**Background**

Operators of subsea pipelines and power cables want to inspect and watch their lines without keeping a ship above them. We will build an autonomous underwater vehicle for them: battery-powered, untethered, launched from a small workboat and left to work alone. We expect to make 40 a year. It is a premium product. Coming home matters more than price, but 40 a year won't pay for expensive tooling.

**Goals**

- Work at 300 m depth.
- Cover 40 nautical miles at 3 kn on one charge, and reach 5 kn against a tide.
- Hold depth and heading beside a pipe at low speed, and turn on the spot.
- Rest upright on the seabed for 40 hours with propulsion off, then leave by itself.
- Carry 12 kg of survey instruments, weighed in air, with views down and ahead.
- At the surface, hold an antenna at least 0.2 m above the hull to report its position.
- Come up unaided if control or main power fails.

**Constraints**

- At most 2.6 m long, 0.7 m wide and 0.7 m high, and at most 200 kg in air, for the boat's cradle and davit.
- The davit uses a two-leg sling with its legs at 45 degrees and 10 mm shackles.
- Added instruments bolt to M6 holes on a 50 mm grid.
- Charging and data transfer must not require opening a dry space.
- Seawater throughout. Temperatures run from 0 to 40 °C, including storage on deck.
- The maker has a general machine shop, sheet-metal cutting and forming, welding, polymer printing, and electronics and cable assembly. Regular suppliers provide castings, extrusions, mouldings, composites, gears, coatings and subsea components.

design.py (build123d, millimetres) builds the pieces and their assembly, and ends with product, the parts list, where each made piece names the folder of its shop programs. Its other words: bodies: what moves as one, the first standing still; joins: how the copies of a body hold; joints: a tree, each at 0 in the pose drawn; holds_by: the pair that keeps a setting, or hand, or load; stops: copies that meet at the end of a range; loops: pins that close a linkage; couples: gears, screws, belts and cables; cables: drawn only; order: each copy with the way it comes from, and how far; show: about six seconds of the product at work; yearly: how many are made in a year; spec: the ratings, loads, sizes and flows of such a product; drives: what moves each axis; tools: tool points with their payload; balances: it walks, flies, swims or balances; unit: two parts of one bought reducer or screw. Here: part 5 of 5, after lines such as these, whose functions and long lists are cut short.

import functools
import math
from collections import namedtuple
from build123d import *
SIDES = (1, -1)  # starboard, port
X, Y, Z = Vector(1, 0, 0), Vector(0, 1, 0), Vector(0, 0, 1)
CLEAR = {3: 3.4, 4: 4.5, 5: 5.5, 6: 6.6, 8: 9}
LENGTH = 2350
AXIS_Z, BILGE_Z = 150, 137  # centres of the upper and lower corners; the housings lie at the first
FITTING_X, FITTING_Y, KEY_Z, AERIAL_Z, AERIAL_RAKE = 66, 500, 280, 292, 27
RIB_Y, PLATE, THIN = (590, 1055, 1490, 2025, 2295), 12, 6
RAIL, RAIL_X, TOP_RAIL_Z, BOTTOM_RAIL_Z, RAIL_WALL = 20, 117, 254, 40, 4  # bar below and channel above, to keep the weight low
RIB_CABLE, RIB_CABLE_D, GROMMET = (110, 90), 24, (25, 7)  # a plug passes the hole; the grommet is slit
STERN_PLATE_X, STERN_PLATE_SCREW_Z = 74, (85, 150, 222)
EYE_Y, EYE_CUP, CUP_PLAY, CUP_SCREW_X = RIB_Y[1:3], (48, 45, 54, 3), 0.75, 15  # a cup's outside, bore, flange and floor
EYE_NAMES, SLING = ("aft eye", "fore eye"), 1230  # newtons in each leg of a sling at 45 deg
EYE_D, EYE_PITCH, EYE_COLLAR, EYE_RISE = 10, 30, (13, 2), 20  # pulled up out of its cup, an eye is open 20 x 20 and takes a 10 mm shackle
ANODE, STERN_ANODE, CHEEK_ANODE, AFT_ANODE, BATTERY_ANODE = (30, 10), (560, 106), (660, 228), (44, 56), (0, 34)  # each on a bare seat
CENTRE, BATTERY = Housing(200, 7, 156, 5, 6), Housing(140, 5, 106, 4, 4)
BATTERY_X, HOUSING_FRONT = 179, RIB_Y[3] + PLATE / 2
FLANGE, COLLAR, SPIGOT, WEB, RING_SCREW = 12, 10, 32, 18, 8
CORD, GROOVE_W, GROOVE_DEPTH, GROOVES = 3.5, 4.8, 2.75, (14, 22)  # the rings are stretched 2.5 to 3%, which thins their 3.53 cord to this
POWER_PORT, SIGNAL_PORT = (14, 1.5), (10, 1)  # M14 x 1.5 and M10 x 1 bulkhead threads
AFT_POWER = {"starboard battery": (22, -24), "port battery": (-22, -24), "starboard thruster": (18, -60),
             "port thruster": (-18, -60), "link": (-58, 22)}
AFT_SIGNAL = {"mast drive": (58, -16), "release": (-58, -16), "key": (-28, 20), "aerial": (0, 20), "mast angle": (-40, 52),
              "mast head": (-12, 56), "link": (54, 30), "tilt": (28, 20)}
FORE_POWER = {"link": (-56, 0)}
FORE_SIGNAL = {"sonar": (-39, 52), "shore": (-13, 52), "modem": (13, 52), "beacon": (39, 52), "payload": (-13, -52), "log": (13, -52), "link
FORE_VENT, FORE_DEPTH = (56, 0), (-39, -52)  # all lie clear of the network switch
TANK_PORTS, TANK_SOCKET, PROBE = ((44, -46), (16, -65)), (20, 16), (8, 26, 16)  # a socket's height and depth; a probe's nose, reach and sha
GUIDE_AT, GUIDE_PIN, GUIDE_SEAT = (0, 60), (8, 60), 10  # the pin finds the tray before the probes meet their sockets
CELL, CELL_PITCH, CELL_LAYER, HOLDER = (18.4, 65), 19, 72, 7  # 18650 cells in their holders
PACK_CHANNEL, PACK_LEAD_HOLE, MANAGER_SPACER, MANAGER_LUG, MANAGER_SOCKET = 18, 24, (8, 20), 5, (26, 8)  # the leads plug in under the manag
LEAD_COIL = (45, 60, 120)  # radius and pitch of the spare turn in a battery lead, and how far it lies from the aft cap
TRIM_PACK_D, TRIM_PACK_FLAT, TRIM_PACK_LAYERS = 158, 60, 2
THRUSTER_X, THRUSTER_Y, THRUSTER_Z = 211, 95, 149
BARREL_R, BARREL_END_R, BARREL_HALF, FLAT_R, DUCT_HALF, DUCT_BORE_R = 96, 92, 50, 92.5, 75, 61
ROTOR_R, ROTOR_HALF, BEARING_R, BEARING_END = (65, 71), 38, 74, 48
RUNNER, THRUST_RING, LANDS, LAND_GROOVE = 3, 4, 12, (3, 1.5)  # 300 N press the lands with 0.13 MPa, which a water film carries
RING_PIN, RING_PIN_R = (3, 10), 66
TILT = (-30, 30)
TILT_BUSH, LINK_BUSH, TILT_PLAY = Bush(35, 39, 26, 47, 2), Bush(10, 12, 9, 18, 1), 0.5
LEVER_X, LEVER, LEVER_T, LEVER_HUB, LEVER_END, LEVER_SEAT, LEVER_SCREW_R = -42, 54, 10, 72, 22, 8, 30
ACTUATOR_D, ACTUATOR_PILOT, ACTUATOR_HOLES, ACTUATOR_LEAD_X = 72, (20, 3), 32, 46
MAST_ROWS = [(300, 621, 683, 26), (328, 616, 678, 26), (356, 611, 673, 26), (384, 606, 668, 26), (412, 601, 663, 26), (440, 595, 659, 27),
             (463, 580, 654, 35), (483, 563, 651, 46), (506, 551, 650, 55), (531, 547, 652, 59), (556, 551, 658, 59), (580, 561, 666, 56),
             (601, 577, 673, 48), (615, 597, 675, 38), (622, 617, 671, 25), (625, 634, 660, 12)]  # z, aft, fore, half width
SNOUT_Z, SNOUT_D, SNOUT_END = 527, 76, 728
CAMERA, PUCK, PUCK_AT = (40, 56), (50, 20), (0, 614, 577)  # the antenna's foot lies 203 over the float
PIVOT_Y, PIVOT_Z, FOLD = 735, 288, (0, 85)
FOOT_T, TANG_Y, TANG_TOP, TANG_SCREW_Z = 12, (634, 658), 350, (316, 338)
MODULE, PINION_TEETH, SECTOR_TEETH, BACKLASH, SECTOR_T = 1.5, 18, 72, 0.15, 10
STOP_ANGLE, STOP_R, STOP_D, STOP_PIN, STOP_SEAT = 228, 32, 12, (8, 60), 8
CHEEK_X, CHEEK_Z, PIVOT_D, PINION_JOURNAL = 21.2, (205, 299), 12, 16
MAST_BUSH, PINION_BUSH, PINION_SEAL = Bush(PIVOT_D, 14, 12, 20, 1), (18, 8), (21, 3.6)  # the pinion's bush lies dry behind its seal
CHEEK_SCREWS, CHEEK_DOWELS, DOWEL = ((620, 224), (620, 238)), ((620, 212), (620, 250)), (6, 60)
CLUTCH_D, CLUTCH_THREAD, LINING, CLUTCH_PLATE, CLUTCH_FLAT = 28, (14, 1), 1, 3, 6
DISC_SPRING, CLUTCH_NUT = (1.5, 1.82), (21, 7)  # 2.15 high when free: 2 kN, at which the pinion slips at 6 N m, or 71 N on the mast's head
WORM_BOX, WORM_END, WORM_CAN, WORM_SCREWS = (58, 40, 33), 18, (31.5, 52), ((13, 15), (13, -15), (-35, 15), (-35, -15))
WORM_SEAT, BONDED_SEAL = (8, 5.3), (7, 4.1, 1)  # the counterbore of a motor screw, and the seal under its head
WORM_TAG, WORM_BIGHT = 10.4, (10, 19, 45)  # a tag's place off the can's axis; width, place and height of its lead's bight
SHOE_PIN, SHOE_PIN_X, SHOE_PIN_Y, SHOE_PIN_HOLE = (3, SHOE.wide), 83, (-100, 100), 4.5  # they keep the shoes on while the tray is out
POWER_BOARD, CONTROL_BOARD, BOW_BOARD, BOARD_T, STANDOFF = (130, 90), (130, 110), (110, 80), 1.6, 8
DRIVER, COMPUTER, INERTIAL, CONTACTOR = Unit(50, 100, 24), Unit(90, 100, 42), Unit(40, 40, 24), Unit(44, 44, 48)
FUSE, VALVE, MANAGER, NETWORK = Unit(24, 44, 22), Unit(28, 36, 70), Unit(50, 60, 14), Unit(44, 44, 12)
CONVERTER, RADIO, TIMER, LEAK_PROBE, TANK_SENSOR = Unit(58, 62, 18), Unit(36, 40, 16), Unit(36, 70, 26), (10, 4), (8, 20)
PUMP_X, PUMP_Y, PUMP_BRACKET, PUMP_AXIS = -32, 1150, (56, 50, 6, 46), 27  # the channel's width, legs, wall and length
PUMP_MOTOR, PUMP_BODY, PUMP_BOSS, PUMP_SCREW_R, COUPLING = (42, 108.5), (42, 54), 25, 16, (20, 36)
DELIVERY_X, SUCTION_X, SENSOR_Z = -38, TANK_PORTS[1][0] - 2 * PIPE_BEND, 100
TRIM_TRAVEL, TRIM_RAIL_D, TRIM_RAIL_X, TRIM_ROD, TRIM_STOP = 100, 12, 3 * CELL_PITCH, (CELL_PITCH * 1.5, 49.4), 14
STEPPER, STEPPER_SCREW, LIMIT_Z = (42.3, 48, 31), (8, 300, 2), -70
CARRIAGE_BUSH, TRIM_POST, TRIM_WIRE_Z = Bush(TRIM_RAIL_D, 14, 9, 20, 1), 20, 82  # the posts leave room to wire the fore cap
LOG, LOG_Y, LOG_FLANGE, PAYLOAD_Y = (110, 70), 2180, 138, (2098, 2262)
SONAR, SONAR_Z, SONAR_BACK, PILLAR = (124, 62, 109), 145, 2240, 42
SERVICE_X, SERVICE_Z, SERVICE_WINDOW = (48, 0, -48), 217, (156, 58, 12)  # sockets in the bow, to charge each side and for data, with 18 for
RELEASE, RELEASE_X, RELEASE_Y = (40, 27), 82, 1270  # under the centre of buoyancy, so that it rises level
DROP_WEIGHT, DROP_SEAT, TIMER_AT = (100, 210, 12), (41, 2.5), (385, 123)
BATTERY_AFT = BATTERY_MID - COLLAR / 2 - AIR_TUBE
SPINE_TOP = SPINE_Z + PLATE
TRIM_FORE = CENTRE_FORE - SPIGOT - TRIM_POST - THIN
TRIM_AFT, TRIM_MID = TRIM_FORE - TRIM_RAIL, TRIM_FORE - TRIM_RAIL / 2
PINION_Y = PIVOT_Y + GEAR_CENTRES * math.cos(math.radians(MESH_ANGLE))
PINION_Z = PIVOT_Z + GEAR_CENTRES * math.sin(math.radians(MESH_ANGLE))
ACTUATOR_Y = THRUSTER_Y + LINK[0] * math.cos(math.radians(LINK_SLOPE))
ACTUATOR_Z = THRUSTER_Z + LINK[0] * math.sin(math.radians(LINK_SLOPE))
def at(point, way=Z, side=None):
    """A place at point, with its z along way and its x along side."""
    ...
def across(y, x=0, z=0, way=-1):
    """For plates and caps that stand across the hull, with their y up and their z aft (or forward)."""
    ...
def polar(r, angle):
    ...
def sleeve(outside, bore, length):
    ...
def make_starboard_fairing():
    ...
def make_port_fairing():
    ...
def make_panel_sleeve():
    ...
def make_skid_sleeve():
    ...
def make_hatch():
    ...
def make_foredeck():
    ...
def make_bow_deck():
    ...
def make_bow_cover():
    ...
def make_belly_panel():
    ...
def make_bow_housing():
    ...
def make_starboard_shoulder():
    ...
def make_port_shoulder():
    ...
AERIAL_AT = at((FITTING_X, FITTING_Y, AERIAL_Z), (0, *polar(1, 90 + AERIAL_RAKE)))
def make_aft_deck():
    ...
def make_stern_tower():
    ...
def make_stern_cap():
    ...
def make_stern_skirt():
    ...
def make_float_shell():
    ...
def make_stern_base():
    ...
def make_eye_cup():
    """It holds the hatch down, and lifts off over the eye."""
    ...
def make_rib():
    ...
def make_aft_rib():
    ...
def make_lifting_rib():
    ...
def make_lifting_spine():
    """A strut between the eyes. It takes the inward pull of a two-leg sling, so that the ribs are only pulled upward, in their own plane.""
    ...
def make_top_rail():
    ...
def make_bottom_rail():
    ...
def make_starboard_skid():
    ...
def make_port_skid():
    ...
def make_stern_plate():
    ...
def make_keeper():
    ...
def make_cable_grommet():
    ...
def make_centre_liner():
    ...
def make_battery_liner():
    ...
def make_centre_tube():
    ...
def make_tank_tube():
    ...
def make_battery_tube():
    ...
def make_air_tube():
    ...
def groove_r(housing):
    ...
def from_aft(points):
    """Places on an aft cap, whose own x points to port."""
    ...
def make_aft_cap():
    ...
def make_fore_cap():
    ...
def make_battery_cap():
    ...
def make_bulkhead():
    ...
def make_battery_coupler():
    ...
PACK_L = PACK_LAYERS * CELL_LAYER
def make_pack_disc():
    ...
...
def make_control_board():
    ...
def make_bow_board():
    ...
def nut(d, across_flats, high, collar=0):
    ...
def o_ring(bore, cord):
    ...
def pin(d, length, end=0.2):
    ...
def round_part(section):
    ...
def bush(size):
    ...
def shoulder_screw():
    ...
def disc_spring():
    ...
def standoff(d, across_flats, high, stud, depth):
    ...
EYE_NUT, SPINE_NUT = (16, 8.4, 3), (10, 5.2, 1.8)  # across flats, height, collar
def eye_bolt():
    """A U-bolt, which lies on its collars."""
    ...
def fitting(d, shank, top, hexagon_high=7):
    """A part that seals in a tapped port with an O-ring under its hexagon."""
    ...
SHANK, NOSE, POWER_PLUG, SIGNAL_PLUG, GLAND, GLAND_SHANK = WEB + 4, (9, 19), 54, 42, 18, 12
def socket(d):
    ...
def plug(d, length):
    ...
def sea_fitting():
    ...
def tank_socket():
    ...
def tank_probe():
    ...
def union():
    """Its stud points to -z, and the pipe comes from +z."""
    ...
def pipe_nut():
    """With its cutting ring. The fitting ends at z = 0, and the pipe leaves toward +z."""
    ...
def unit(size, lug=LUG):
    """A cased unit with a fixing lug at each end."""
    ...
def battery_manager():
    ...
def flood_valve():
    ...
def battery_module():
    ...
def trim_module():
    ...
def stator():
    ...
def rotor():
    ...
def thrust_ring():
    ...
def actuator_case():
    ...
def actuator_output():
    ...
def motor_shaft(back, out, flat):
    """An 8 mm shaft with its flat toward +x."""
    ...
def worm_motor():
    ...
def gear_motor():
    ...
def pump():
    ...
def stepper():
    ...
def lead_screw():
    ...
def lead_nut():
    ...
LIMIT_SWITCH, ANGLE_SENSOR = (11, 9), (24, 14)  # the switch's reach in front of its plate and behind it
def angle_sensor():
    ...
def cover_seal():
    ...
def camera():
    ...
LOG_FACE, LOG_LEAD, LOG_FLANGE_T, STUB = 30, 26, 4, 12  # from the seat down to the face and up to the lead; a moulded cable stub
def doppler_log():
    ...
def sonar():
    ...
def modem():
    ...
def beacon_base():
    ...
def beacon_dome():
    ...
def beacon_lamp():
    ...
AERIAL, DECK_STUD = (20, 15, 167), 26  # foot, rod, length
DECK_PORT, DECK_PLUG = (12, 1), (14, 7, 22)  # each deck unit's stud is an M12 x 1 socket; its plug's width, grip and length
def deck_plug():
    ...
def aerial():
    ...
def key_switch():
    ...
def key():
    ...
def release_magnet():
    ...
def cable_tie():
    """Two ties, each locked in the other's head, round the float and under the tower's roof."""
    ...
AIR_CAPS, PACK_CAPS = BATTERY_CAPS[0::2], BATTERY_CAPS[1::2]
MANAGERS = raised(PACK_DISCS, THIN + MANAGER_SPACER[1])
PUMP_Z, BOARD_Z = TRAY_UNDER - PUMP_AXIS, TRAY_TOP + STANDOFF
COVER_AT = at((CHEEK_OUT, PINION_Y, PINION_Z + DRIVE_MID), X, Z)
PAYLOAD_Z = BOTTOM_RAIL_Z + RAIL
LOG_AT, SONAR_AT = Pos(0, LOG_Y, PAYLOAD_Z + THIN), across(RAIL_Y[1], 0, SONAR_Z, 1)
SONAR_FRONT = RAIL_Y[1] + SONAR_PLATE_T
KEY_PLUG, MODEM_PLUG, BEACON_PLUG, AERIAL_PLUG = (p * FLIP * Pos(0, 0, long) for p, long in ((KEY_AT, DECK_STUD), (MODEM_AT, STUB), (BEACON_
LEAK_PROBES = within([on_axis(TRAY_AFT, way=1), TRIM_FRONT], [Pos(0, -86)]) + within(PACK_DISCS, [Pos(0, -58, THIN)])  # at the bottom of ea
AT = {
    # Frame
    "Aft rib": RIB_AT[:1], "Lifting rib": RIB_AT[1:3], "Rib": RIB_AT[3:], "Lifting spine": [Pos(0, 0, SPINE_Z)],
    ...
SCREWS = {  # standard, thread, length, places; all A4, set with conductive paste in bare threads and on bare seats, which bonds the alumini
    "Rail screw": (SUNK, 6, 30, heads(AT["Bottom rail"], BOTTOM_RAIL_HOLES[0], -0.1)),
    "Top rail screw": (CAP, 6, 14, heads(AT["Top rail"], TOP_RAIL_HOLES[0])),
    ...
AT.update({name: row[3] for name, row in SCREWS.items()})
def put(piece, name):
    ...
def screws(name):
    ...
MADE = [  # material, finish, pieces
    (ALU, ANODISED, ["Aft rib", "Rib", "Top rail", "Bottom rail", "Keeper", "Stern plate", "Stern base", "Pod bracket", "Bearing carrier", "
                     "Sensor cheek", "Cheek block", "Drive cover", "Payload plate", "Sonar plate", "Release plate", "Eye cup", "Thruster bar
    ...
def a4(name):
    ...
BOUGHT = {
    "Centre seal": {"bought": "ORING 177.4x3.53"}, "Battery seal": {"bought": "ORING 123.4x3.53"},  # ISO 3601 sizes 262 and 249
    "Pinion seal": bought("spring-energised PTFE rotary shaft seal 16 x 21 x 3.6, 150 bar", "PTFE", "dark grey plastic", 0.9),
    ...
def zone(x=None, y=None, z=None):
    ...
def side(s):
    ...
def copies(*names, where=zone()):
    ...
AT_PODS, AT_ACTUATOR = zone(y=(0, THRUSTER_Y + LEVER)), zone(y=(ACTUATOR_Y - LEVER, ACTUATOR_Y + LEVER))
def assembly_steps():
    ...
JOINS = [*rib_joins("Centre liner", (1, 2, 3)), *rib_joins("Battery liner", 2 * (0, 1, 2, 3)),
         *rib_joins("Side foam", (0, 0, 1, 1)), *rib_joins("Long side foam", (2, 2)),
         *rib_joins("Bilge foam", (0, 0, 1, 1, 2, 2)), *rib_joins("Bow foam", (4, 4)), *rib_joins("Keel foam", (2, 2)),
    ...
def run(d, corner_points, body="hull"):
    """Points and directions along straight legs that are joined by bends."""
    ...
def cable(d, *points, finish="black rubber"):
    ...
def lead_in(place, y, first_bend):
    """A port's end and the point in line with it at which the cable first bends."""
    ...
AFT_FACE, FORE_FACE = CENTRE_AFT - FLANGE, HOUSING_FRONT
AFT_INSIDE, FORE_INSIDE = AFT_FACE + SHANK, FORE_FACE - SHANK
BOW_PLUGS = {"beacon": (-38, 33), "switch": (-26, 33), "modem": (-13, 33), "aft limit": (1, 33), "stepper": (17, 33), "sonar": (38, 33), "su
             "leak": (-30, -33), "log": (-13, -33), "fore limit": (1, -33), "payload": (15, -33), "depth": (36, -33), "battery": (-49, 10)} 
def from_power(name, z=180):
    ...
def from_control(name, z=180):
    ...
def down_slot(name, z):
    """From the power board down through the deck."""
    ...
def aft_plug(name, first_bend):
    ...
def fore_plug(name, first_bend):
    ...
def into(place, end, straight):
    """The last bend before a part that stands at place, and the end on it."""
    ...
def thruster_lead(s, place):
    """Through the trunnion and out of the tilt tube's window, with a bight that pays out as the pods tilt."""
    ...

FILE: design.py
def release_leads():
    x, (y, z), low, r = TIMER.high / 2 - STERN_PLATE_X, TIMER_AT, BOTTOM_RAIL_Z + 5, RELEASE[0] / 2
    end = y + TIMER.long / 2
    top = z + TIMER.wide / 2
    return [cable(4, *aft_plug("release", 725), (-50, 660, 104), (-50, 540, 104), (x, end + 25, z + 8), (x, end, z + 8)),
            cable(4, *into(KEY_PLUG, DECK_PLUG[2], 15)[::-1], (x, FITTING_Y, top + 17), (x, y, top + 17), (x, y, top)),  # the key's second pole arms the timer
            cable(4, (x, end, z - 8), (x, end + 25, z - 8), (-50, 540, 84), (-50, 610, 84), (-RELEASE_X, 680, low), (-RELEASE_X, RELEASE_Y - r, low)),
            cable(4, (r - RELEASE_X, RELEASE_Y, low), (RELEASE_X - r, RELEASE_Y, low))]


def wet_cables():
    link_x, link_z = RIB_CABLE
    service = lambda x: into(across(SONAR_FRONT, x, SERVICE_Z), SHANK, 50)
    cables = release_leads()
    for s, hand in zip(SIDES, ("starboard", "port")):
        battery = AFT_POWER[hand + " battery"]
        cables += [thruster_lead(s, AFT_POWER[hand + " thruster"]),
                   cable(8, *lead_in(battery, AFT_FACE - POWER_PLUG, 600), (battery[0], 482, AXIS_Z),
                         *lead_in((s * BATTERY_X, 0), BATTERY_AFT - FLANGE - POWER_PLUG, 482)[::-1]),
                   cable(8, *lead_in((s * BATTERY_X, 0), FORE_FACE + POWER_PLUG, 2114), (s * 112, 2114, AXIS_Z), (s * 70, 2160, 200), *service(s * SERVICE_X[0]))]
    gland = (COVER_AT * DRIVE_GLAND * Pos(0, 0, GLAND)).position
    head = [(MAST_LEAD[0], MAST_LEAD[1], z) for z in (385, 279)]
    return cables + [
        cable(8, *lead_in(AFT_POWER["link"], AFT_FACE - POWER_PLUG, 700), (-link_x, 700, link_z), (-link_x, 2114, link_z),
              *lead_in(FORE_POWER["link"], FORE_FACE + POWER_PLUG, 2114)[::-1]),
        cable(6, *aft_plug("link", 720), (link_x, 720, link_z), (link_x, 2098, link_z), *fore_plug("link", 2098)[::-1]),
        cable(5, *aft_plug("mast drive", 734), (gland.X, 702, 104), (gland.X, gland.Y, 104), gland),
        cable(5, *aft_plug("tilt", 735), (12, 715, 170), (12, 520, 170), (12, 440, ACTUATOR_Z), *into(at((ACTUATOR_LEAD_X, ACTUATOR_Y, ACTUATOR_Z), Y), ACTUATOR_D / 2 + STUB, 40)),
        cable(4, *aft_plug("key", 570), (-50, 510, 185), *into(KEY_PLUG, DECK_PLUG[2], 15)),
        cable(4, *aft_plug("aerial", 600), (30, 555, 195), *into(AERIAL_PLUG, DECK_PLUG[2], 20)),
        cable(4, *aft_plug("mast angle", 700), (-40, 700, 240), (-40, PIVOT_Y, 250), (-40, PIVOT_Y, PIVOT_Z - ANGLE_SENSOR[0] / 2)),
        {"d": 5, "finish": "black rubber",  # a loop round the stop pin pays out as the mast folds
         "through": run(5, [*aft_plug("mast head", 636), (MAST_LEAD[0], 636, 241), (MAST_LEAD[0], 729, 241), (MAST_LEAD[0], 729, 260)])
         + run(5, [(MAST_LEAD[0], 710, 279), *head[::-1], (0, 620, 450), (0, 620, SNOUT_Z), (0, SNOUT_END - CAMERA[1], SNOUT_Z)], "mast")},
        {"d": 3, "finish": "black rubber", "through": run(3, [(0, SNOUT_END - CAMERA[1], SNOUT_Z + 8), (0, 630, SNOUT_Z + 8), (0, 630, PUCK_AT[2])], "mast")},
        cable(5, *fore_plug("modem", 2100), *into(MODEM_PLUG, DECK_PLUG[2], 15)),
        cable(4, *fore_plug("beacon", 2180), (16, 2235, 215), *into(BEACON_PLUG, DECK_PLUG[2], 10)),
        cable(5, *fore_plug("shore", 2170), *service(0)),
        cable(6, *fore_plug("sonar", 2150), (0, 2200, SONAR_Z), (0, SONAR_BACK - STUB, SONAR_Z)),
        cable(5, *fore_plug("log", 2083), *into(LOG_AT * at((0, 0, LOG_LEAD), -Y), LOG[0] / 2 + STUB, 10))]


def tray_wires():
    inside = lambda place, bend: lead_in(place, AFT_INSIDE, bend)
    aft = lambda place, size: place[1] - size.long / 2
    fuse, contactor, computer, converter = aft(FUSE_AT, FUSE), aft(CONTACTOR_AT, CONTACTOR), aft(COMPUTER_AT, COMPUTER), aft(CONVERTER_AT, CONVERTER)
    driver, driver_top, computer_top = DRIVER_AT[0][1] + DRIVER.long / 2, TRAY_UNDER - DRIVER.high, TRAY_TOP + COMPUTER.high
    fuse_top, hole_y, radio_y = TRAY_UNDER - FUSE.high, WIRE_HOLE[1], RADIO_AT[1]
    red, grey, blue = "red rubber", "grey rubber", "blue rubber"
    wires = []
    for s, hand in zip(SIDES, ("starboard", "port")):
        wires += [cable(6, *inside(AFT_POWER[hand + " battery"], 818), (s * 5, 848, 126), (s * 5, 958, 126), (10 + s * 5, 985, 130), (10 + s * 5, fuse, 130), finish=red),
                  cable(7, port(AFT_POWER[hand + " thruster"], AFT_INSIDE), (s * 22, 882, 90), (s * 22, 882, driver_top)),
                  cable(3, *from_control(hand + " driver", 178), (s * 24, WIRE_SLOT_Y, 178), (s * 24, WIRE_SLOT_Y, 134), (s * 24, driver, 134), finish=grey),
                  cable(2.5, (s * 27, AFT_INSIDE, 126), (s * 27, driver - DRIVER.long, 126), finish=grey)]
    for s, name in zip(SIDES, ("mast drive", "release")):
        wires += [cable(3, *inside(AFT_SIGNAL[name], 819), (s * 40, 819, 186), *from_power(name, 186)[::-1], finish=red)]
    for name, x in (("mast head", -34), ("link", 10)):
        wires += [cable(4, *inside(AFT_SIGNAL[name], 820), (x, 870, 212), (x, 1150, 212), (x, 1150, computer_top), finish=blue)]
    return wires + [
        cable(3, *inside(AFT_SIGNAL["key"], 820), (-24, 850, 200), (12, 1000, 200), (12, hole_y, 200), (12, hole_y, 134), (20, converter, 134), finish=grey),
        cable(3, *inside(AFT_SIGNAL["mast angle"], 820), (-32, 850, 205), *from_control("mast angle", 205)[::-1], finish=grey),
        cable(3, *inside(AFT_SIGNAL["tilt"], 820), (20, 842, 182), *from_power("tilt", 182)[::-1], finish=red),
        cable(3, *inside((-54, 20), 820), (-44, 840, 177), *from_power("bow", 177)[::-1], finish=red),
        cable(4, *inside(AFT_SIGNAL["aerial"], 820), (0, 870, 222), (42, 1100, 222), (42, radio_y, 222), (42, radio_y, TRAY_TOP + RADIO.high)),
        cable(3, (RADIO_AT[0] - RADIO.wide / 2, radio_y, 162), (COMPUTER_AT[0] + COMPUTER.wide / 2, radio_y, 162), finish=blue),
        cable(4, *inside(AFT_POWER["link"], 820), (-50, 850, 192), (-38, WIRE_SLOT_Y, 192), (-38, WIRE_SLOT_Y, 109), (4, 1012, 109), (4, 1012, fuse_top), finish=red),
        cable(6, (6, fuse + FUSE.long, 132), (6, 1090, 132), (50, 1090, 132), (50, contactor + CONTACTOR.long, 132), finish=red),
        cable(6, (58, contactor, 130), (58, driver, 130), finish=red),
        cable(6, (40, contactor, 101), (40, 992, 101), (-46, 992, 101), (-46, 935, 101), (-46, 935, driver_top), finish=red),
        cable(4, (16, 1035, fuse_top), (16, 1035, 109), (18, 1075, 113), (18, 1195, 113), (18, 1195, TRAY_UNDER - CONVERTER.high), finish=red),
        cable(5, *from_power("supply", 182), (30, WIRE_SLOT_Y, 182), (30, WIRE_SLOT_Y, 138), (73.5, 1005, 138), (73.5, 1130, 138), (60, 1160, 138), (60, converter, 138), finish=red),
        cable(3, *down_slot("coil", 116), (46, contactor, 116)),
        cable(3, *down_slot("pump", PUMP_Z), (PUMP_X, PUMP_Y - PUMP_BRACKET[0] / 2 - PUMP_MOTOR[1] - 2, PUMP_Z), finish=red),
        cable(3, *down_slot("valve", 116), (-3, 1000, 116), (-3, 1106, 122), (VALVE_AT[0] - VALVE.wide / 2, 1106, 122)),
        cable(3, *from_power("computer", 188), (8, computer, 188), finish=red),
        cable(4, *from_power("control", 182), *from_control("power", 182)[::-1], finish=grey),
        cable(3, *from_control("computer", 178), (-24, computer, 178), finish=grey),
        cable(3, *from_control("inertial", 175), (44, aft(INERTIAL_AT, INERTIAL), 175), finish=grey),
        cable(2.5, *from_control("tank", 176), (4, hole_y, 176), (7, VALVE_AT[1], SENSOR_Z + 7), finish=grey),
        cable(2, *from_control("leak", 176), (-6, WIRE_SLOT_Y, 176), (-6, WIRE_SLOT_Y, 68), *into(LEAK_PROBES[0], LEAK_PROBE[1], 20), finish=grey)]


def bow_wires():
    face, lid, back = TRIM_FORE + THIN + STANDOFF + BOARD_T, FORE_FACE - WEB - NETWORK.high, TRIM_AFT - THIN - LIMIT_SWITCH[1]
    lane, link, red, grey = lid - 5, FORE_POWER["link"], "red rubber", "grey rubber"
    to_board = lambda name, bend=lane: lead_in(*from_aft([BOW_PLUGS[name]]), face, bend)[::-1]
    over = lambda name, x: (*to_board(name, lane - 6)[::-1], port((x, 68), lane - 6), *lead_in((x, TRIM_WIRE_Z), face + 1, back - 10))
    wires = [cable(2.5, *lead_in(FORE_SIGNAL.get(name, FORE_DEPTH), FORE_INSIDE, lane), *to_board(name), finish=red)
             for name in ("sonar", "modem", "beacon", "payload", "log", "depth")]
    for name, (x, z) in FORE_SIGNAL.items():
        if name != "beacon":  # the data pairs
            wires += [cable(2.5, *lead_in((x - math.copysign(3, x), z), FORE_INSIDE, lid - 10), *lead_in((x / 4, z / 4), lid, lid - 10)[::-1], finish="blue rubber")]
    # A flat cable 3 x 10, with two cores of 2.5 mm2 and a CAN pair, stands on edge on the sliding battery, and its loop rolls half as far as that does
    top, terminal, loop = TRIM_PACK_FLAT + 5, TRIM_MID + 68, TRIM_MID - 25
    fixed = run(3, [*lead_in((link[0], 4), FORE_INSIDE, lane), port((link[0], 50), lane - 8), *lead_in((-20, top), lane - 12, loop), port((0, top), loop)])
    moving = run(3, [*lead_in((20, top), loop + 20, terminal - 5), port((20, TRIM_PACK_FLAT), terminal)], "carriage")
    return wires + [
        cable(3, *over("stepper", -4), port((-4, STEPPER[0] / 2), back - 10)),
        cable(2.5, *over("aft limit", 4), port((34, 30), back - 10), port((34, -30), back - 10), *lead_in((0, LIMIT_Z), back, back - 10)[::-1]),
        cable(2.5, *lead_in((0, LIMIT_Z), TRIM_FORE + THIN + LIMIT_SWITCH[1], lane), *to_board("fore limit")),
        cable(2, *into(LEAK_PROBES[1], LEAK_PROBE[1], 8)[::-1], port((26, -66), lane - 10), *to_board("leak", lane - 10), finish=grey),
        cable(2, *lead_in((-17, top), face - 5, face + 6), port((20, 50), face + 6), *to_board("battery", lane - 10), finish=grey),
        cable(2.5, *lead_in((14, 0), lid, lane - 5), *to_board("switch", lane - 5), finish=red),
        cable(3, *lead_in(link, FORE_INSIDE, lid), *to_board("supply", face + 10), finish=red),
        {"d": 3, "finish": red, "through": fixed + moving}]


def battery_wires():
    """The modules' leads and the charging lead run side by side up the modules' channel, and through the disc to the manager's socket."""
    along = lambda frame, z, x=0, y=0: (frame * Pos(x, y, z)).position
    wires, charging, lanes = [], (0, -4.5), ((5, 2.5), (-5, 2.5), (0, 6.3))
    r, pitch, clear_by = LEAD_COIL
    for fore, aft, manager, probe in zip(PACK_CAPS, AIR_CAPS, MANAGERS, LEAK_PROBES[2:]):
        socket = lambda lane: along(manager, -MANAGER_SOCKET[1], *lane)
        coil = [along(aft, clear_by + pitch * a / 360, *polar(r, a)) for a in range(360, -1, -60)]  # pays out as the aft cap is drawn off
        wires += [cable(8, along(fore, SHANK - FLANGE), along(fore, SPIGOT - 8, *charging), socket(charging), finish="red rubber"),
                  cable(8, *into(manager, MANAGER.high, 30)[::-1], *coil, *into(aft, SHANK - FLANGE, 30), finish="red rubber"),
                  cable(2, *into(probe, LEAK_PROBE[1], 7)[::-1], along(manager, -7, 12, -32), along(manager, -4, 9, -MANAGER_SOCKET[0] / 2), finish="grey rubber")]
        for k, lane in enumerate(lanes):
            holder, terminal = SPIGOT + (k + 1) * PACK_L - CELL_LAYER, Vector(*lane).normalized() * (PACK_CHANNEL - 5) / 2
            wires += [cable(5, along(fore, holder, terminal.X, terminal.Y), along(fore, holder + 12, *lane), socket(lane), finish="red rubber")]
    return wires


def mast_motor_wires():
    """The gland's two cores reach the motor's tags by a bight beside its can, so that they are soldered while the cover lies open."""
    x, y, z = (COVER_AT * DRIVE_GLAND * Pos(0, 0, -GLAND_SHANK)).position
    wide, beside, high = WORM_BIGHT
    way = [(0, 0, 0), (0, 0, 8), (wide, beside, 8), (wide, beside, high), (0, beside, high), (0, beside, 8), (0, WORM_TAG, 8)]
    return [cable(1.2, *[(x + u, y + s * v, z + w) for u, v, w in way], finish=finish) for s, finish in zip(SIDES, ("red rubber", "black rubber"))]


def recovery_cord():
    """Tied under the aerial's tip and again lower down."""
    def knot(height, angles):
        r = AERIAL[1] / 2 + 1.5
        return [["hull", list((AERIAL_AT * Pos(*polar(r, a), height - a / 100)).position), list(Plane(AERIAL_AT * Rot(0, 0, a)).y_dir)] for a in angles]
    hang = [["hull", [44, 452, 418], [-0.2, 0.6, -0.8]], ["hull", [46, 492, 366], [0.2, 0.3, -0.9]]]
    tails = [[["hull", [100, 482, 322], [1, 0.2, -0.7]], ["hull", [135, 492, 297], [1, 0.2, -0.7]]], [["hull", [95, 475, 308], [0.3, 0, -1]]]]
    throughs = [knot(152, range(-270, 136, 45)) + hang + knot(62, range(-135, 316, 45)) + tails[0], knot(55, range(-45, 316, 45)) + tails[1]]
    return [{"d": 2.5, "finish": "#e0304a plastic", "through": through} for through in throughs]


if __name__ == "__main__":
    assembly = Compound(children=[
        *put(make_aft_rib(), "Aft rib"),  # Aft rib
        *put(make_lifting_rib(), "Lifting rib"),  # Lifting rib
        *put(make_rib(), "Rib"),  # Rib
        *put(make_lifting_spine(), "Lifting spine"),  # Lifting spine
        *put(nut(6, *SPINE_NUT), "Spine nut"),  # Spine nut
        *put(make_top_rail(), "Top rail"),  # Top rail
        *put(make_bottom_rail(), "Bottom rail"),  # Bottom rail
        *put(make_centre_liner(), "Centre liner"),  # Centre liner
        *put(make_battery_liner(), "Battery liner"),  # Battery liner
        *put(make_cable_grommet(), "Cable grommet"),  # Cable grommet
        *put(make_keeper(), "Keeper"),  # Keeper
        *put(make_stern_plate(), "Stern plate"),  # Stern plate
        *put(make_stern_base(), "Stern base"),  # Stern base
        *put(make_starboard_skid(), "Starboard skid"),  # Starboard skid

        *put(make_port_skid(), "Port skid"),  # Port skid
        *put(make_skid_sleeve(), "Skid sleeve"),  # Skid sleeve
        *put(make_aft_cap(), "Aft cap"),  # Aft cap
        *put(make_fore_cap(), "Fore cap"),  # Fore cap
        *put(make_bulkhead(), "Bulkhead"),  # Bulkhead
        *put(make_battery_cap(), "Battery cap"),  # Battery cap
        *put(make_battery_coupler(), "Battery coupler"),  # Battery coupler
        *put(make_centre_tube(), "Centre tube"),  # Centre tube
        *put(make_tank_tube(), "Tank tube"),  # Tank tube
        *put(make_battery_tube(), "Battery tube"),  # Battery tube
        *put(make_air_tube(), "Air tube"),  # Air tube
        *put(o_ring(2 * groove_r(CENTRE), CORD), "Centre seal"),  # Centre seal
        *put(o_ring(2 * groove_r(BATTERY), CORD), "Battery seal"),  # Battery seal
        *put(socket(POWER_PORT[0]), "Power socket"),  # Power socket
        *put(plug(POWER_PORT[0], POWER_PLUG), "Power plug"),  # Power plug
        *put(socket(SIGNAL_PORT[0]), "Signal socket"),  # Signal socket
        *put(plug(SIGNAL_PORT[0], SIGNAL_PLUG), "Signal plug"),  # Signal plug
        *put(socket(SIGNAL_PORT[0]), "Coax socket"),  # Coax socket
        *put(plug(SIGNAL_PORT[0], SIGNAL_PLUG), "Coax plug"),  # Coax plug
        *put(fitting(SIGNAL_PORT[0], 12, [(6, 7), (6, 14)]), "Vent"),  # Vent
        *put(sea_fitting(), "Sea fitting"),  # Sea fitting
        *put(fitting(SIGNAL_PORT[0], SHANK, [(7, 7), (7, 12)]), "Depth sensor"),  # Depth sensor
        *put(tank_socket(), "Tank fitting"),  # Tank fitting
        *put(fitting(SIGNAL_PORT[0], 12, [(4, 8)]), "Tank plug"),  # Tank plug
        *put(pin(*GUIDE_PIN, 0.8), "Guide pin"),  # Guide pin
        *put(pin(*LEAK_PROBE), "Leak probe"),  # Leak probe
        *put(battery_module(), "Battery module"),  # Battery module
        *put(make_pack_disc(), "Pack disc"),  # Pack disc
        *put(make_pack_grommet(), "Pack grommet"),  # Pack grommet
        *put(sleeve(MANAGER_SPACER[0], 4.3, MANAGER_SPACER[1]), "Manager spacer"),  # Manager spacer
        *put(battery_manager(), "Battery manager"),  # Battery manager
        *put(nut(5, 8, 4.7, 1.5), "Pack nut"),  # Pack nut
        *put(make_tray_deck(), "Tray deck"),  # Tray deck
        *put(make_heat_shoe(), "Heat shoe"),  # Heat shoe
        *put(make_shoe_spring(), "Shoe spring"),  # Shoe spring
        *put(pin(*SHOE_PIN, 0.3), "Shoe pin"),  # Shoe pin
        *put(make_tray_ring(), "Tray ring"),  # Tray ring
        *put(make_stab_plate(), "Stab plate"),  # Stab plate
        *put(tank_probe(), "Tank probe"),  # Tank probe
        *put(standoff(3, 5.5, STANDOFF, 6, 6), "Standoff"),  # Standoff
        *put(make_power_board(), "Power board"),  # Power board
        *put(make_control_board(), "Control board"),  # Control board
        *put(unit(COMPUTER), "Computer"),  # Computer
        *put(unit(INERTIAL), "Inertial unit"),  # Inertial unit
        *put(unit(DRIVER), "Thruster driver"),  # Thruster driver
        *put(unit(CONTACTOR), "Contactor"),  # Contactor
        *put(unit(FUSE), "Fuse"),  # Fuse
        *put(flood_valve(), "Flood valve"),  # Flood valve
        *put(fitting(SIGNAL_PORT[0], TANK_SENSOR[0], [(7, 7), (7, TANK_SENSOR[1])]), "Tank sensor"),  # Tank sensor
        *put(unit(CONVERTER), "Converter"),  # Converter
        *put(unit(RADIO), "Radio"),  # Radio
        *put(make_pump_bracket(), "Pump bracket"),  # Pump bracket
        *put(make_pump_coupling(), "Pump coupling"),  # Pump coupling
        *put(gear_motor(), "Pump motor"),  # Pump motor
        *put(motor_shaft(8, 22, 16), "Pump motor shaft"),  # Pump motor shaft
        *put(pump(), "Pump"),  # Pump
        *put(motor_shaft(8, 22, 16), "Pump shaft"),  # Pump shaft
        *put(make_flood_pipe(), "Flood pipe"),  # Flood pipe
        *put(make_tank_pipe(), "Tank pipe"),  # Tank pipe
        *put(make_suction_pipe(), "Suction pipe"),  # Suction pipe
        *put(make_delivery_pipe(), "Delivery pipe"),  # Delivery pipe
        *put(make_dip_pipe(), "Dip pipe"),  # Dip pipe
        *put(union(), "Pipe union"),  # Pipe union
        *put(pipe_nut(), "Pipe nut"),  # Pipe nut
        *put(make_trim_end_plate(), "Trim end plate"),  # Trim end plate
        *put(make_carriage_plate(), "Carriage plate"),  # Carriage plate
        *put(make_trim_rail(), "Trim rail"),  # Trim rail
        *put(make_trim_stop(), "Trim stop"),  # Trim stop
        *put(bush(CARRIAGE_BUSH), "Carriage bush"),  # Carriage bush
        *put(trim_module(), "Trim module"),  # Trim module
        *put(nut(5, 8, 4.7, 1.5), "Carriage nut"),  # Carriage nut
        *put(stepper(), "Stepper"),  # Stepper
        *put(lead_screw(), "Lead screw"),  # Lead screw
        *put(lead_nut(), "Lead nut"),  # Lead nut
        *put(pin(8, sum(LIMIT_SWITCH) + THIN), "Limit switch"),  # Limit switch
        *put(nut(8, 13, 4), "Limit nut"),  # Limit nut
        *put(make_bow_board(), "Bow board"),  # Bow board
        *put(unit(NETWORK), "Network switch"),  # Network switch
        *put(standoff(4, 7, TRIM_POST, 8, 10), "Trim post"),  # Trim post
        *put(make_pod_bracket(), "Pod bracket"),  # Pod bracket
        *put(make_thruster_barrel(), "Thruster barrel"),  # Thruster barrel
        *put(stator(), "Stator"),  # Stator
        *put(rotor(), "Rotor"),  # Rotor
        *put(make_starboard_propeller(), "Starboard propeller"),  # Starboard propeller
        *put(make_port_propeller(), "Port propeller"),  # Port propeller
        *put(make_bearing_carrier(), "Bearing carrier"),  # Bearing carrier
        *put(make_bearing_ring(), "Bearing ring"),  # Bearing ring
        *put(make_nozzle_ring(), "Nozzle ring"),  # Nozzle ring
        *put(pin(*RING_PIN, 0.3), "Ring pin"),  # Ring pin
        *put(sleeve(2 * ROTOR_R[1], 2 * ROTOR_R[0], RUNNER), "Thrust runner"),  # Thrust runner
        *put(thrust_ring(), "Thrust ring"),  # Thrust ring
        *put(make_trunnion(), "Trunnion"),  # Trunnion
        *put(make_tilt_tube(), "Tilt tube"),  # Tilt tube
        *put(bush(TILT_BUSH), "Tilt bush"),  # Tilt bush
        *put(make_tilt_lever(), "Tilt lever"),  # Tilt lever
        *put(make_tilt_link(), "Tilt link"),  # Tilt link
        *put(bush(LINK_BUSH), "Link bush"),  # Link bush
        *put(shoulder_screw(), "Link pin"),  # Link pin
        *put(actuator_case(), "Tilt actuator"),  # Tilt actuator
        *put(actuator_output(), "Tilt actuator output"),  # Tilt actuator output
        *put(make_drive_cheek(), "Drive cheek"),  # Drive cheek
        *put(make_sensor_cheek(), "Sensor cheek"),  # Sensor cheek
        *put(make_cheek_block(), "Cheek block"),  # Cheek block
        *put(pin(*DOWEL, 0.6), "Cheek dowel"),  # Cheek dowel
        *put(make_pivot_shaft(), "Pivot shaft"),  # Pivot shaft
        *put(sleeve(MAST_BUSH.flange, PIVOT_D + 0.2, INNER - FOOT_T / 2 - SECTOR_T), "Pivot spacer"),  # Pivot spacer
        *put(make_pinion_shaft(), "Pinion shaft"),  # Pinion shaft
        *put(make_mast_pinion(), "Mast pinion"),  # Mast pinion
        *put(sleeve(CLUTCH_D, CLUTCH_THREAD[0] + 0.2, LINING), "Friction washer"),  # Friction washer
        *put(make_clutch_plate(), "Clutch plate"),  # Clutch plate
        *put(disc_spring(), "Disc spring"),  # Disc spring
        *put(nut(CLUTCH_THREAD[0], *CLUTCH_NUT), "Clutch nut"),  # Clutch nut
        *put(make_mast_foot(), "Mast foot"),  # Mast foot
        *put(make_mast_sector(), "Mast sector"),  # Mast sector
        *put(make_mast_body(), "Mast body"),  # Mast body
        *put(make_mast_face(), "Mast face"),  # Mast face
        *put(bush(MAST_BUSH), "Mast bush"),  # Mast bush
        *put(sleeve(CLUTCH_D, PINION_JOURNAL + 0.2, MAST_BUSH.thick - 0.1), "Thrust washer"),  # Thrust washer
        *put(sleeve(PINION_SEAL[0], 2 * JOURNAL, PINION_SEAL[1]), "Pinion seal"),  # Pinion seal
        *put(sleeve(PINION_BUSH[0], PINION_JOURNAL, PINION_BUSH[1]), "Pinion bush"),  # Pinion bush
        *put(pin(*STOP_PIN, 0.8), "Stop pin"),  # Stop pin
        *put(make_stop_sleeve(), "Stop sleeve"),  # Stop sleeve
        *put(sleeve(*BONDED_SEAL), "Bonded seal"),  # Bonded seal
        *put(worm_motor(), "Mast motor"),  # Mast motor
        *put(motor_shaft(WORM_BOX[2], 15, 12), "Mast motor shaft"),  # Mast motor shaft
        *put(make_drive_cover(), "Drive cover"),  # Drive cover
        *put(cover_seal(), "Cover seal"),  # Cover seal
        *put(fitting(SIGNAL_PORT[0], GLAND_SHANK, [(7, 7), (7, GLAND - 3), (5, GLAND)]), "Drive gland"),  # Drive gland
        *put(angle_sensor(), "Angle sensor"),  # Angle sensor
        *put(pin(*PIVOT_MAGNET), "Pivot magnet"),  # Pivot magnet
        *put(camera(), "Camera"),  # Camera
        *put(pin(*PUCK, 2), "Antenna"),  # Antenna
        *put(round_part([(2, 0), (2.5, 0), (2.5, -8), (2, -8)]), "Insert"),  # Insert
        *put(make_payload_plate(), "Payload plate"),  # Payload plate
        *put(doppler_log(), "Doppler log"),  # Doppler log
        *put(make_sonar_plate(), "Sonar plate"),  # Sonar plate
        *put(sonar(), "Sonar"),  # Sonar
        *put(standoff(5, 10, PILLAR, 12, 12), "Pillar"),  # Pillar
        *put(socket(POWER_PORT[0]), "Service socket"),  # Service socket
        *put(plug(POWER_PORT[0], SIGNAL_PLUG), "Service cap"),  # Service cap
        *put(nut(POWER_PORT[0], 21, 7), "Service nut"),  # Service nut
        *put(modem(), "Modem"),  # Modem
        *put(beacon_base(), "Beacon base"),  # Beacon base
        *put(beacon_dome(), "Beacon dome"),  # Beacon dome
        *put(beacon_lamp(), "Beacon lamp"),  # Beacon lamp
        *put(nut(12, 18, 6), "Deck nut"),  # Deck nut
        *put(key_switch(), "Key switch"),  # Key switch
        *put(key(), "Key"),  # Key
        *put(aerial(), "Aerial"),  # Aerial
        *put(deck_plug(), "Deck plug"),  # Deck plug
        *put(deck_plug(), "Aerial plug"),  # Aerial plug
        *put(make_release_plate(), "Release plate"),  # Release plate
        *put(release_magnet(), "Release magnet"),  # Release magnet
        *put(unit(TIMER), "Release timer"),  # Release timer
        *put(make_drop_weight(), "Drop weight"),  # Drop weight
        *put(sleeve(ANODE[0], CLEAR[5], ANODE[1]), "Anode"),  # Anode
        *put(make_trim_weight(), "Trim weight"),  # Trim weight
        *put(make_mast_foam(), "Mast foam"),  # Mast foam
        *put(make_hatch_foam(), "Hatch foam"),  # Hatch foam
        *put(make_deck_foam(), "Deck foam"),  # Deck foam
        *put(make_short_deck_foam(), "Short deck foam"),  # Short deck foam
        *put(make_keel_foam(), "Keel foam"),  # Keel foam
        *put(make_aft_keel_foam(), "Aft keel foam"),  # Aft keel foam
        *put(make_short_keel_foam(), "Short keel foam"),  # Short keel foam
        *put(make_nose_foam(), "Nose foam"),  # Nose foam
        *put(make_bow_foam(), "Bow foam"),  # Bow foam
        *put(make_tail_foam(), "Tail foam"),  # Tail foam
        *put(make_side_foam(), "Side foam"),  # Side foam
        *put(make_long_side_foam(), "Long side foam"),  # Long side foam
        *put(make_bilge_foam(), "Bilge foam"),  # Bilge foam
        *put(make_stern_foam(), "Stern foam"),  # Stern foam
        *put(make_float_foam(), "Float foam"),  # Float foam
        *put(make_starboard_fairing(), "Starboard fairing"),  # Starboard fairing
        *put(make_port_fairing(), "Port fairing"),  # Port fairing
        *put(make_hatch(), "Hatch"),  # Hatch
        *put(make_foredeck(), "Foredeck"),  # Foredeck
        *put(make_bow_deck(), "Bow deck"),  # Bow deck
        *put(make_bow_cover(), "Bow cover"),  # Bow cover
        *put(make_bow_housing(), "Bow housing"),  # Bow housing
        *put(make_starboard_shoulder(), "Starboard shoulder"),  # Starboard shoulder
        *put(make_port_shoulder(), "Port shoulder"),  # Port shoulder
        *put(make_aft_deck(), "Aft deck"),  # Aft deck
        *put(make_stern_tower(), "Stern tower"),  # Stern tower
        *put(make_stern_cap(), "Stern cap"),  # Stern cap
        *put(make_stern_skirt(), "Stern skirt"),  # Stern skirt
        *put(make_belly_panel(), "Belly panel"),  # Belly panel
        *put(make_panel_sleeve(), "Panel sleeve"),  # Panel sleeve
        *put(make_float_shell(), "Float shell"),  # Float shell
        *put(cable_tie(), "Float tie"),  # Float tie
        *put(make_eye_cup(), "Eye cup"),  # Eye cup
        *put(eye_bolt(), "Eye bolt"),  # Eye bolt
        *put(nut(EYE_D, *EYE_NUT), "Eye nut"),  # Eye nut
        *screws("Rail screw"),  # Rail screw
        *screws("Top rail screw"),  # Top rail screw
        *screws("Frame screw"),  # Frame screw
        *screws("Cheek screw"),  # Cheek screw
        *screws("Keeper screw"),  # Keeper screw
        *screws("Skid screw"),  # Skid screw
        *screws("Spine screw"),  # Spine screw
        *screws("Cup screw"),  # Cup screw
        *screws("Base screw"),  # Base screw
        *screws("Centre ring screw"),  # Centre ring screw
        *screws("Battery ring screw"),  # Battery ring screw
        *screws("Pack rod"),  # Pack rod
        *screws("Manager screw"),  # Manager screw
        *screws("Unit screw"),  # Unit screw
        *screws("Tray unit screw"),  # Tray unit screw
        *screws("Tray screw"),  # Tray screw
        *screws("Tray cap screw"),  # Tray cap screw
        *screws("Board screw"),  # Board screw
        *screws("Pump bracket screw"),  # Pump bracket screw
        *screws("Pump screw"),  # Pump screw
        *screws("Coupling screw"),  # Coupling screw
        *screws("Trim rail screw"),  # Trim rail screw
        *screws("Carriage rod"),  # Carriage rod
        *screws("Stepper screw"),  # Stepper screw
        *screws("Lead nut screw"),  # Lead nut screw
        *screws("Pod screw"),  # Pod screw
        *screws("Thruster bolt"),  # Thruster bolt
        *screws("Trunnion screw"),  # Trunnion screw
        *screws("Lever screw"),  # Lever screw
        *screws("Actuator screw"),  # Actuator screw
        *screws("Barrel screw"),  # Barrel screw
        *screws("Nozzle screw"),  # Nozzle screw
        *screws("Blade screw"),  # Blade screw
        *screws("Sector screw"),  # Sector screw
        *screws("Pivot screw"),  # Pivot screw
        *screws("Mast motor screw"),  # Mast motor screw
        *screws("Cover screw"),  # Cover screw
        *screws("Sensor screw"),  # Sensor screw
        *screws("Tang screw"),  # Tang screw
        *screws("Head screw"),  # Head screw
        *screws("Payload screw"),  # Payload screw
        *screws("Log screw"),  # Log screw
        *screws("Sonar screw"),  # Sonar screw
        *screws("Release screw"),  # Release screw
        *screws("Timer screw"),  # Timer screw
        *screws("Anode screw"),  # Anode screw
        *screws("Bow weight screw"),  # Bow weight screw
        *screws("Stern weight screw"),  # Stern weight screw
        *screws("Magnet screw"),  # Magnet screw
        *screws("Panel screw"),  # Panel screw
        *screws("Bow screw"),  # Bow screw
        *screws("Deck screw"),  # Deck screw
        *screws("Shoulder screw"),  # Shoulder screw
        *screws("Cover side screw"),  # Cover side screw
        *screws("Skirt screw"),  # Skirt screw
    ])

SEA_MOUTHS, TANK_MOUTH = [p.position for p in AT["Sea fitting"]], port(TANK_PORTS[0], DIP_END)
WATERWAYS = [(SEA_MOUTHS[0], PIPES["Flood pipe"][-1]), (PIPES["Tank pipe"][-1], TANK_MOUTH),  # from the sea through the valve to the tank
             (PIPES["Dip pipe"][-1], PIPES["Suction pipe"][-1]), (PIPES["Delivery pipe"][-1], SEA_MOUTHS[1])]  # and back through the pump

product = {
    "name": "Autonomous underwater vehicle",
    "yearly": 40,
    "pieces": {**{name: {"folder": name.lower().replace(" ", "_"), "material": material, "finish": finish} for material, finish, names in MADE for name in names},
               **BOUGHT, **{name: a4(f"{standard} M{d}x{long}") for name, (standard, d, long, _) in SCREWS.items()}},
    "bodies": {
        "hull": ["Aft rib-1"],
        "pods": copies("Tilt tube", "Trunnion", "Trunnion screw", "Thruster bolt", "Thruster barrel", "Stator", "Bearing carrier", "Bearing ring", "Thrust ring",
                       "Ring pin", "Nozzle ring", "Barrel screw", "Nozzle screw")
        + copies("Tilt lever", "Lever screw", "Link pin", "Anode", "Anode screw", where=AT_PODS),
        "tilt crank": copies("Tilt actuator output", "Tilt lever", "Lever screw", "Link pin", where=AT_ACTUATOR),
        "tilt link": copies("Tilt link", "Link bush"),
        "starboard propeller": ["Starboard propeller-1", *copies("Rotor", "Thrust runner", "Blade screw", where=side(1))],
        "port propeller": ["Port propeller-1", *copies("Rotor", "Thrust runner", "Blade screw", where=side(-1))],
        "mast": copies("Mast body", "Mast face", "Mast foot", "Mast sector", "Pivot shaft", "Pivot spacer", "Pivot magnet", "Pivot screw", "Sector screw",
                       "Tang screw", "Head screw", "Camera", "Antenna") + copies("Insert", where=zone(y=(0, PIVOT_Y))),
        "pinion": copies("Pinion shaft", "Mast pinion", "Friction washer", "Clutch plate", "Disc spring", "Clutch nut", "Mast motor shaft"),
        "pump rotor": copies("Pump motor shaft", "Pump coupling", "Coupling screw", "Pump shaft"),
        "carriage": copies("Trim module", "Carriage plate", "Carriage bush", "Carriage rod", "Carriage nut", "Lead nut", "Lead nut screw"),
        "lead screw": ["Lead screw-1"],
        **{name: copies("Eye bolt", "Eye nut", where=zone(y=(y - EYE_PITCH, y + EYE_PITCH))) for name, y in zip(EYE_NAMES, EYE_Y)}},
    "joins": JOINS,
    "joints": [
        {"name": "tilt", "type": "hinge", "on": "hull", "moves": "pods", "at": [0, THRUSTER_Y, THRUSTER_Z], "axis": [1, 0, 0], "range": list(TILT)},
        {"name": "tilt crank", "type": "hinge", "on": "hull", "moves": "tilt crank", "at": [LEVER_X, ACTUATOR_Y, ACTUATOR_Z], "axis": [1, 0, 0]},
        {"name": "tilt link", "type": "hinge", "on": "tilt crank", "moves": "tilt link", "at": list(AT["Link bush"][1].position), "axis": [1, 0, 0]},
        {"name": "starboard thruster", "type": "hinge", "on": "pods", "moves": "starboard propeller", "at": [THRUSTER_X, THRUSTER_Y, THRUSTER_Z], "axis": [0, 1, 0]},
        {"name": "port thruster", "type": "hinge", "on": "pods", "moves": "port propeller", "at": [-THRUSTER_X, THRUSTER_Y, THRUSTER_Z], "axis": [0, 1, 0]},
        {"name": "mast", "type": "hinge", "on": "hull", "moves": "mast", "at": [0, PIVOT_Y, PIVOT_Z], "axis": [-1, 0, 0], "range": list(FOLD)},
        {"name": "pinion", "type": "hinge", "on": "hull", "moves": "pinion", "at": [0, PINION_Y, PINION_Z], "axis": [-1, 0, 0]},
        {"name": "ballast pump", "type": "hinge", "on": "hull", "moves": "pump rotor", "at": [PUMP_X, PUMP_Y, PUMP_Z], "axis": [0, 1, 0]},
        {"name": "trim", "type": "slide", "on": "hull", "moves": "carriage", "at": [0, TRIM_MID, AXIS_Z], "axis": [0, 1, 0], "range": [-TRIM_TRAVEL, TRIM_TRAVEL]},
        {"name": "trim screw", "type": "hinge", "on": "hull", "moves": "lead screw", "at": [0, TRIM_AFT, AXIS_Z], "axis": [0, 1, 0]},
        *({"name": name, "type": "slide", "on": "hull", "moves": name, "at": [0, y, SPINE_TOP], "axis": [0, 0, 1], "range": [0, EYE_RISE], "holds_by": "hand"}
          for name, y in zip(EYE_NAMES, EYE_Y))],  # an eye is pulled up for the shackle, and drops back into its cup
    "loops": [{"between": ["tilt link", "pods"], "at": list(AT["Link bush"][0].position), "axis": [1, 0, 0]}],
    "couples": [
        {"follows": "pinion", "drive": "mast", "ratio": -SECTOR_TEETH / PINION_TEETH, "between": ["Mast pinion-1", "Mast sector-1"]},
        {"follows": "trim screw", "drive": "trim", "ratio": -360 / STEPPER_SCREW[2], "between": ["Lead screw-1", "Lead nut-1"], "unit": True}],
    "stops": [
        *({"joint": "mast", "at": angle, "between": ["Mast sector-1", "Stop sleeve-1"]} for angle in FOLD),
        {"joint": "trim", "at": -TRIM_TRAVEL, "between": ["Carriage bush-1", "Trim stop-1"]},
        {"joint": "trim", "at": TRIM_TRAVEL, "between": ["Carriage bush-3", "Trim stop-3"]},
        *({"joint": name, "at": end, "between": [copy, "Lifting spine-1"]} for k, name in enumerate(EYE_NAMES)
          for end, copy in ((0, f"Eye bolt-{k + 1}"), (EYE_RISE, f"Eye nut-{2 * k + 1}")))],
    "drives": [
        {"joint": "tilt", "by": ["Tilt actuator-1", "Tilt actuator output-1"], "rated": 25, "peak": 40, "speed": 60},
        {"joint": "starboard thruster", "by": ["Stator-1", "Rotor-1"], "rated": 6, "peak": 7, "speed": 12600},
        {"joint": "port thruster", "by": ["Stator-2", "Rotor-2"], "rated": 6, "peak": 7, "speed": 12600},
        {"joint": "mast", "by": ["Mast motor-1", "Mast motor shaft-1"], "rated": 12, "peak": 20, "speed": 15, "brake": True},
        {"joint": "ballast pump", "by": ["Pump motor-1", "Pump motor shaft-1"], "rated": 0.8, "peak": 1.6, "speed": 2520},
        {"joint": "trim", "by": ["Stepper-1", "Lead screw-1"], "rated": 200, "peak": 260, "speed": 8, "brake": True}],
    # The payload is weighed in air and takes in log, sonar and modem; what is added replaces bow weights, of which there are 4.8 kg in water
    "tools": [{"on": "Payload plate-1", "at": [0, LOG_Y, PAYLOAD_Z + THIN], "payload_kg": 12}],
    # It displaces 175 L and weighs 177 kg with foam and cables: 2 kg light in seawater with the tank empty, 1.9 kg heavy with 3.8 L in it.
    # The weight acts 15 below the lift, so at rest the sliding battery pitches it 11 deg each way. The drop weights give 3.3 kg of lift.
    # Under way the pods steer pitch and depth, 1.17 m behind the centre: tilted 30 deg, which takes 0.5 s, they give 80 N m at cruising thrust
    # and up to 350 N m at full, and the ducts' lift besides. At 4 kn the hull upsets with 22 N m a degree of incidence.
    # The tank is drawn down to 0.3 bar when it is built, so that it floods at the surface too; its air's pressure tells how full it is.
    # With the water's friction on the rotors and the motors' losses, the two thrusters draw 340 W at 3 kn (990 rpm) and 780 W at 4 kn
    # (1320 rpm, 137 N): that is 45 nautical miles at 3.2 kn, or 31 at 4. The top speed is 6.2 kn, at 2050 rpm and 2850 W, with the mast folded.
    "balances": True,
    # Rails:  50 V (58.8 full), 70 A peak   seven 14S6P modules (7.4 kWh), each behind its protection, to the fuse block;
    #                           the sliding one by the link cable, with 15 A at both ends
    #         50 V, charging    a service socket in the bow for each side housing; the third is for data
    #         50 V, switched    fuse 80 A, then the contactor, to the two thruster drivers
    #         24 V, 20 A        fuse 15 A, then the converter, to the power board; all its loads at their peaks take 17 A
    #         12 V 3 A, 5 V 1 A   converters on the power board; the bow board makes its own 12 and 5 V
    # Loads:  thrusters, 30 A each     a 50 A driver each, three cores of 4 mm2 through the aft cap; speed from the windings
    #         tilt actuator, 4 A peak  its own driver and encoder; a 5 A outlet and CAN on the power board, "tilt" cable
    #         pump motor, 5.6 A peak   a bridge on the power board, which limits and measures the current
    #         mast motor, 1.1 A peak   a limiting bridge on the power board, "mast drive" cable; the worm holds the mast
    #         flood valve, contactor coil, release watchdog   a low-side switch each on the power board, behind 1 A, 0.5 A and 125 mA
    #         bow board, 4.2 A         a 5 A outlet and CAN on the power board, four cores of the link cable
    #         stepper 2 A, limit switches   two bridges and two inputs on the bow board; the screw locks itself
    #         mast angle, tank pressure, inertial unit, CAN of drivers and batteries   inputs of the control board; the mast's 5 V behind 125 mA
    #         leaks   a probe in each of the four dry rooms, read by the control board, the bow board and the two battery managers
    #         camera and satellite modem, radio, network switch   the computer, by the "mast head" and "link" cables; the aerial by coax
    #         log, sonar, modem, beacon, payload   a fused outlet each on the bow board, data to the network switch, a socket each in the fore cap
    #         depth sensor      a 16 bit input of the bow board
    #         release magnets   the release timer, from its own cell: when the power board's pulses stop, the time is up or it is too deep.
    #                           It is armed only after the first pulses, and only while it is wet with the key in, or lies deeper than 2 m
    # Stop:   one pole of the key switch is wired straight to the converter's remote input, the other to the timer's arming input. With the key
    #         drawn the contactor falls and every drive, board and sensor is dead; on deck or afloat the weights stay on
    "cables": wet_cables() + tray_wires() + bow_wires() + battery_wires() + mast_motor_wires() + recovery_cord(),
    "order": assembly_steps(),
    "show": [
        {"light": True, "seconds": 0.5},
        {"move": {"tilt": 25, "trim": 90, "mast": FOLD[1], "starboard thruster": 720, "port thruster": -720}, "seconds": 2},
        {"move": {"tilt": 0, "trim": 0, "starboard thruster": 2520, "port thruster": -2520}, "seconds": 1.5, "steady": True},
        {"move": {"starboard thruster": 3240, "port thruster": -1800}, "seconds": 1, "steady": True},
        {"move": {"tilt": -25, "ballast pump": 2520, "trim": -90, "mast": 0, "starboard thruster": 3960, "port thruster": -2520}, "seconds": 2}],
    "spec": {"size": [LENGTH, 2 * (THRUSTER_X + FLAT_R), MAST_ROWS[-1][0]], "grams": 170000, "volts": 50, "watts": 3000,
             "loads": [{"in": "Tank tube-1", "bar": 30},  # 300 m of water, which presses from outside
                       *({"on": name, "newtons": 300, "way": [0, 1, 0]} for name in copies("Thruster barrel")),
                       *({"on": name, "newtons": SLING, "way": [0, s, 1]} for name, s in zip(copies("Eye bolt"), SIDES))],
             "flows": [{"of": "water", "bar": 30, "in": list(inlet), "out": list(outlet), "bore": 3} for inlet, outlet in WATERWAYS]}}
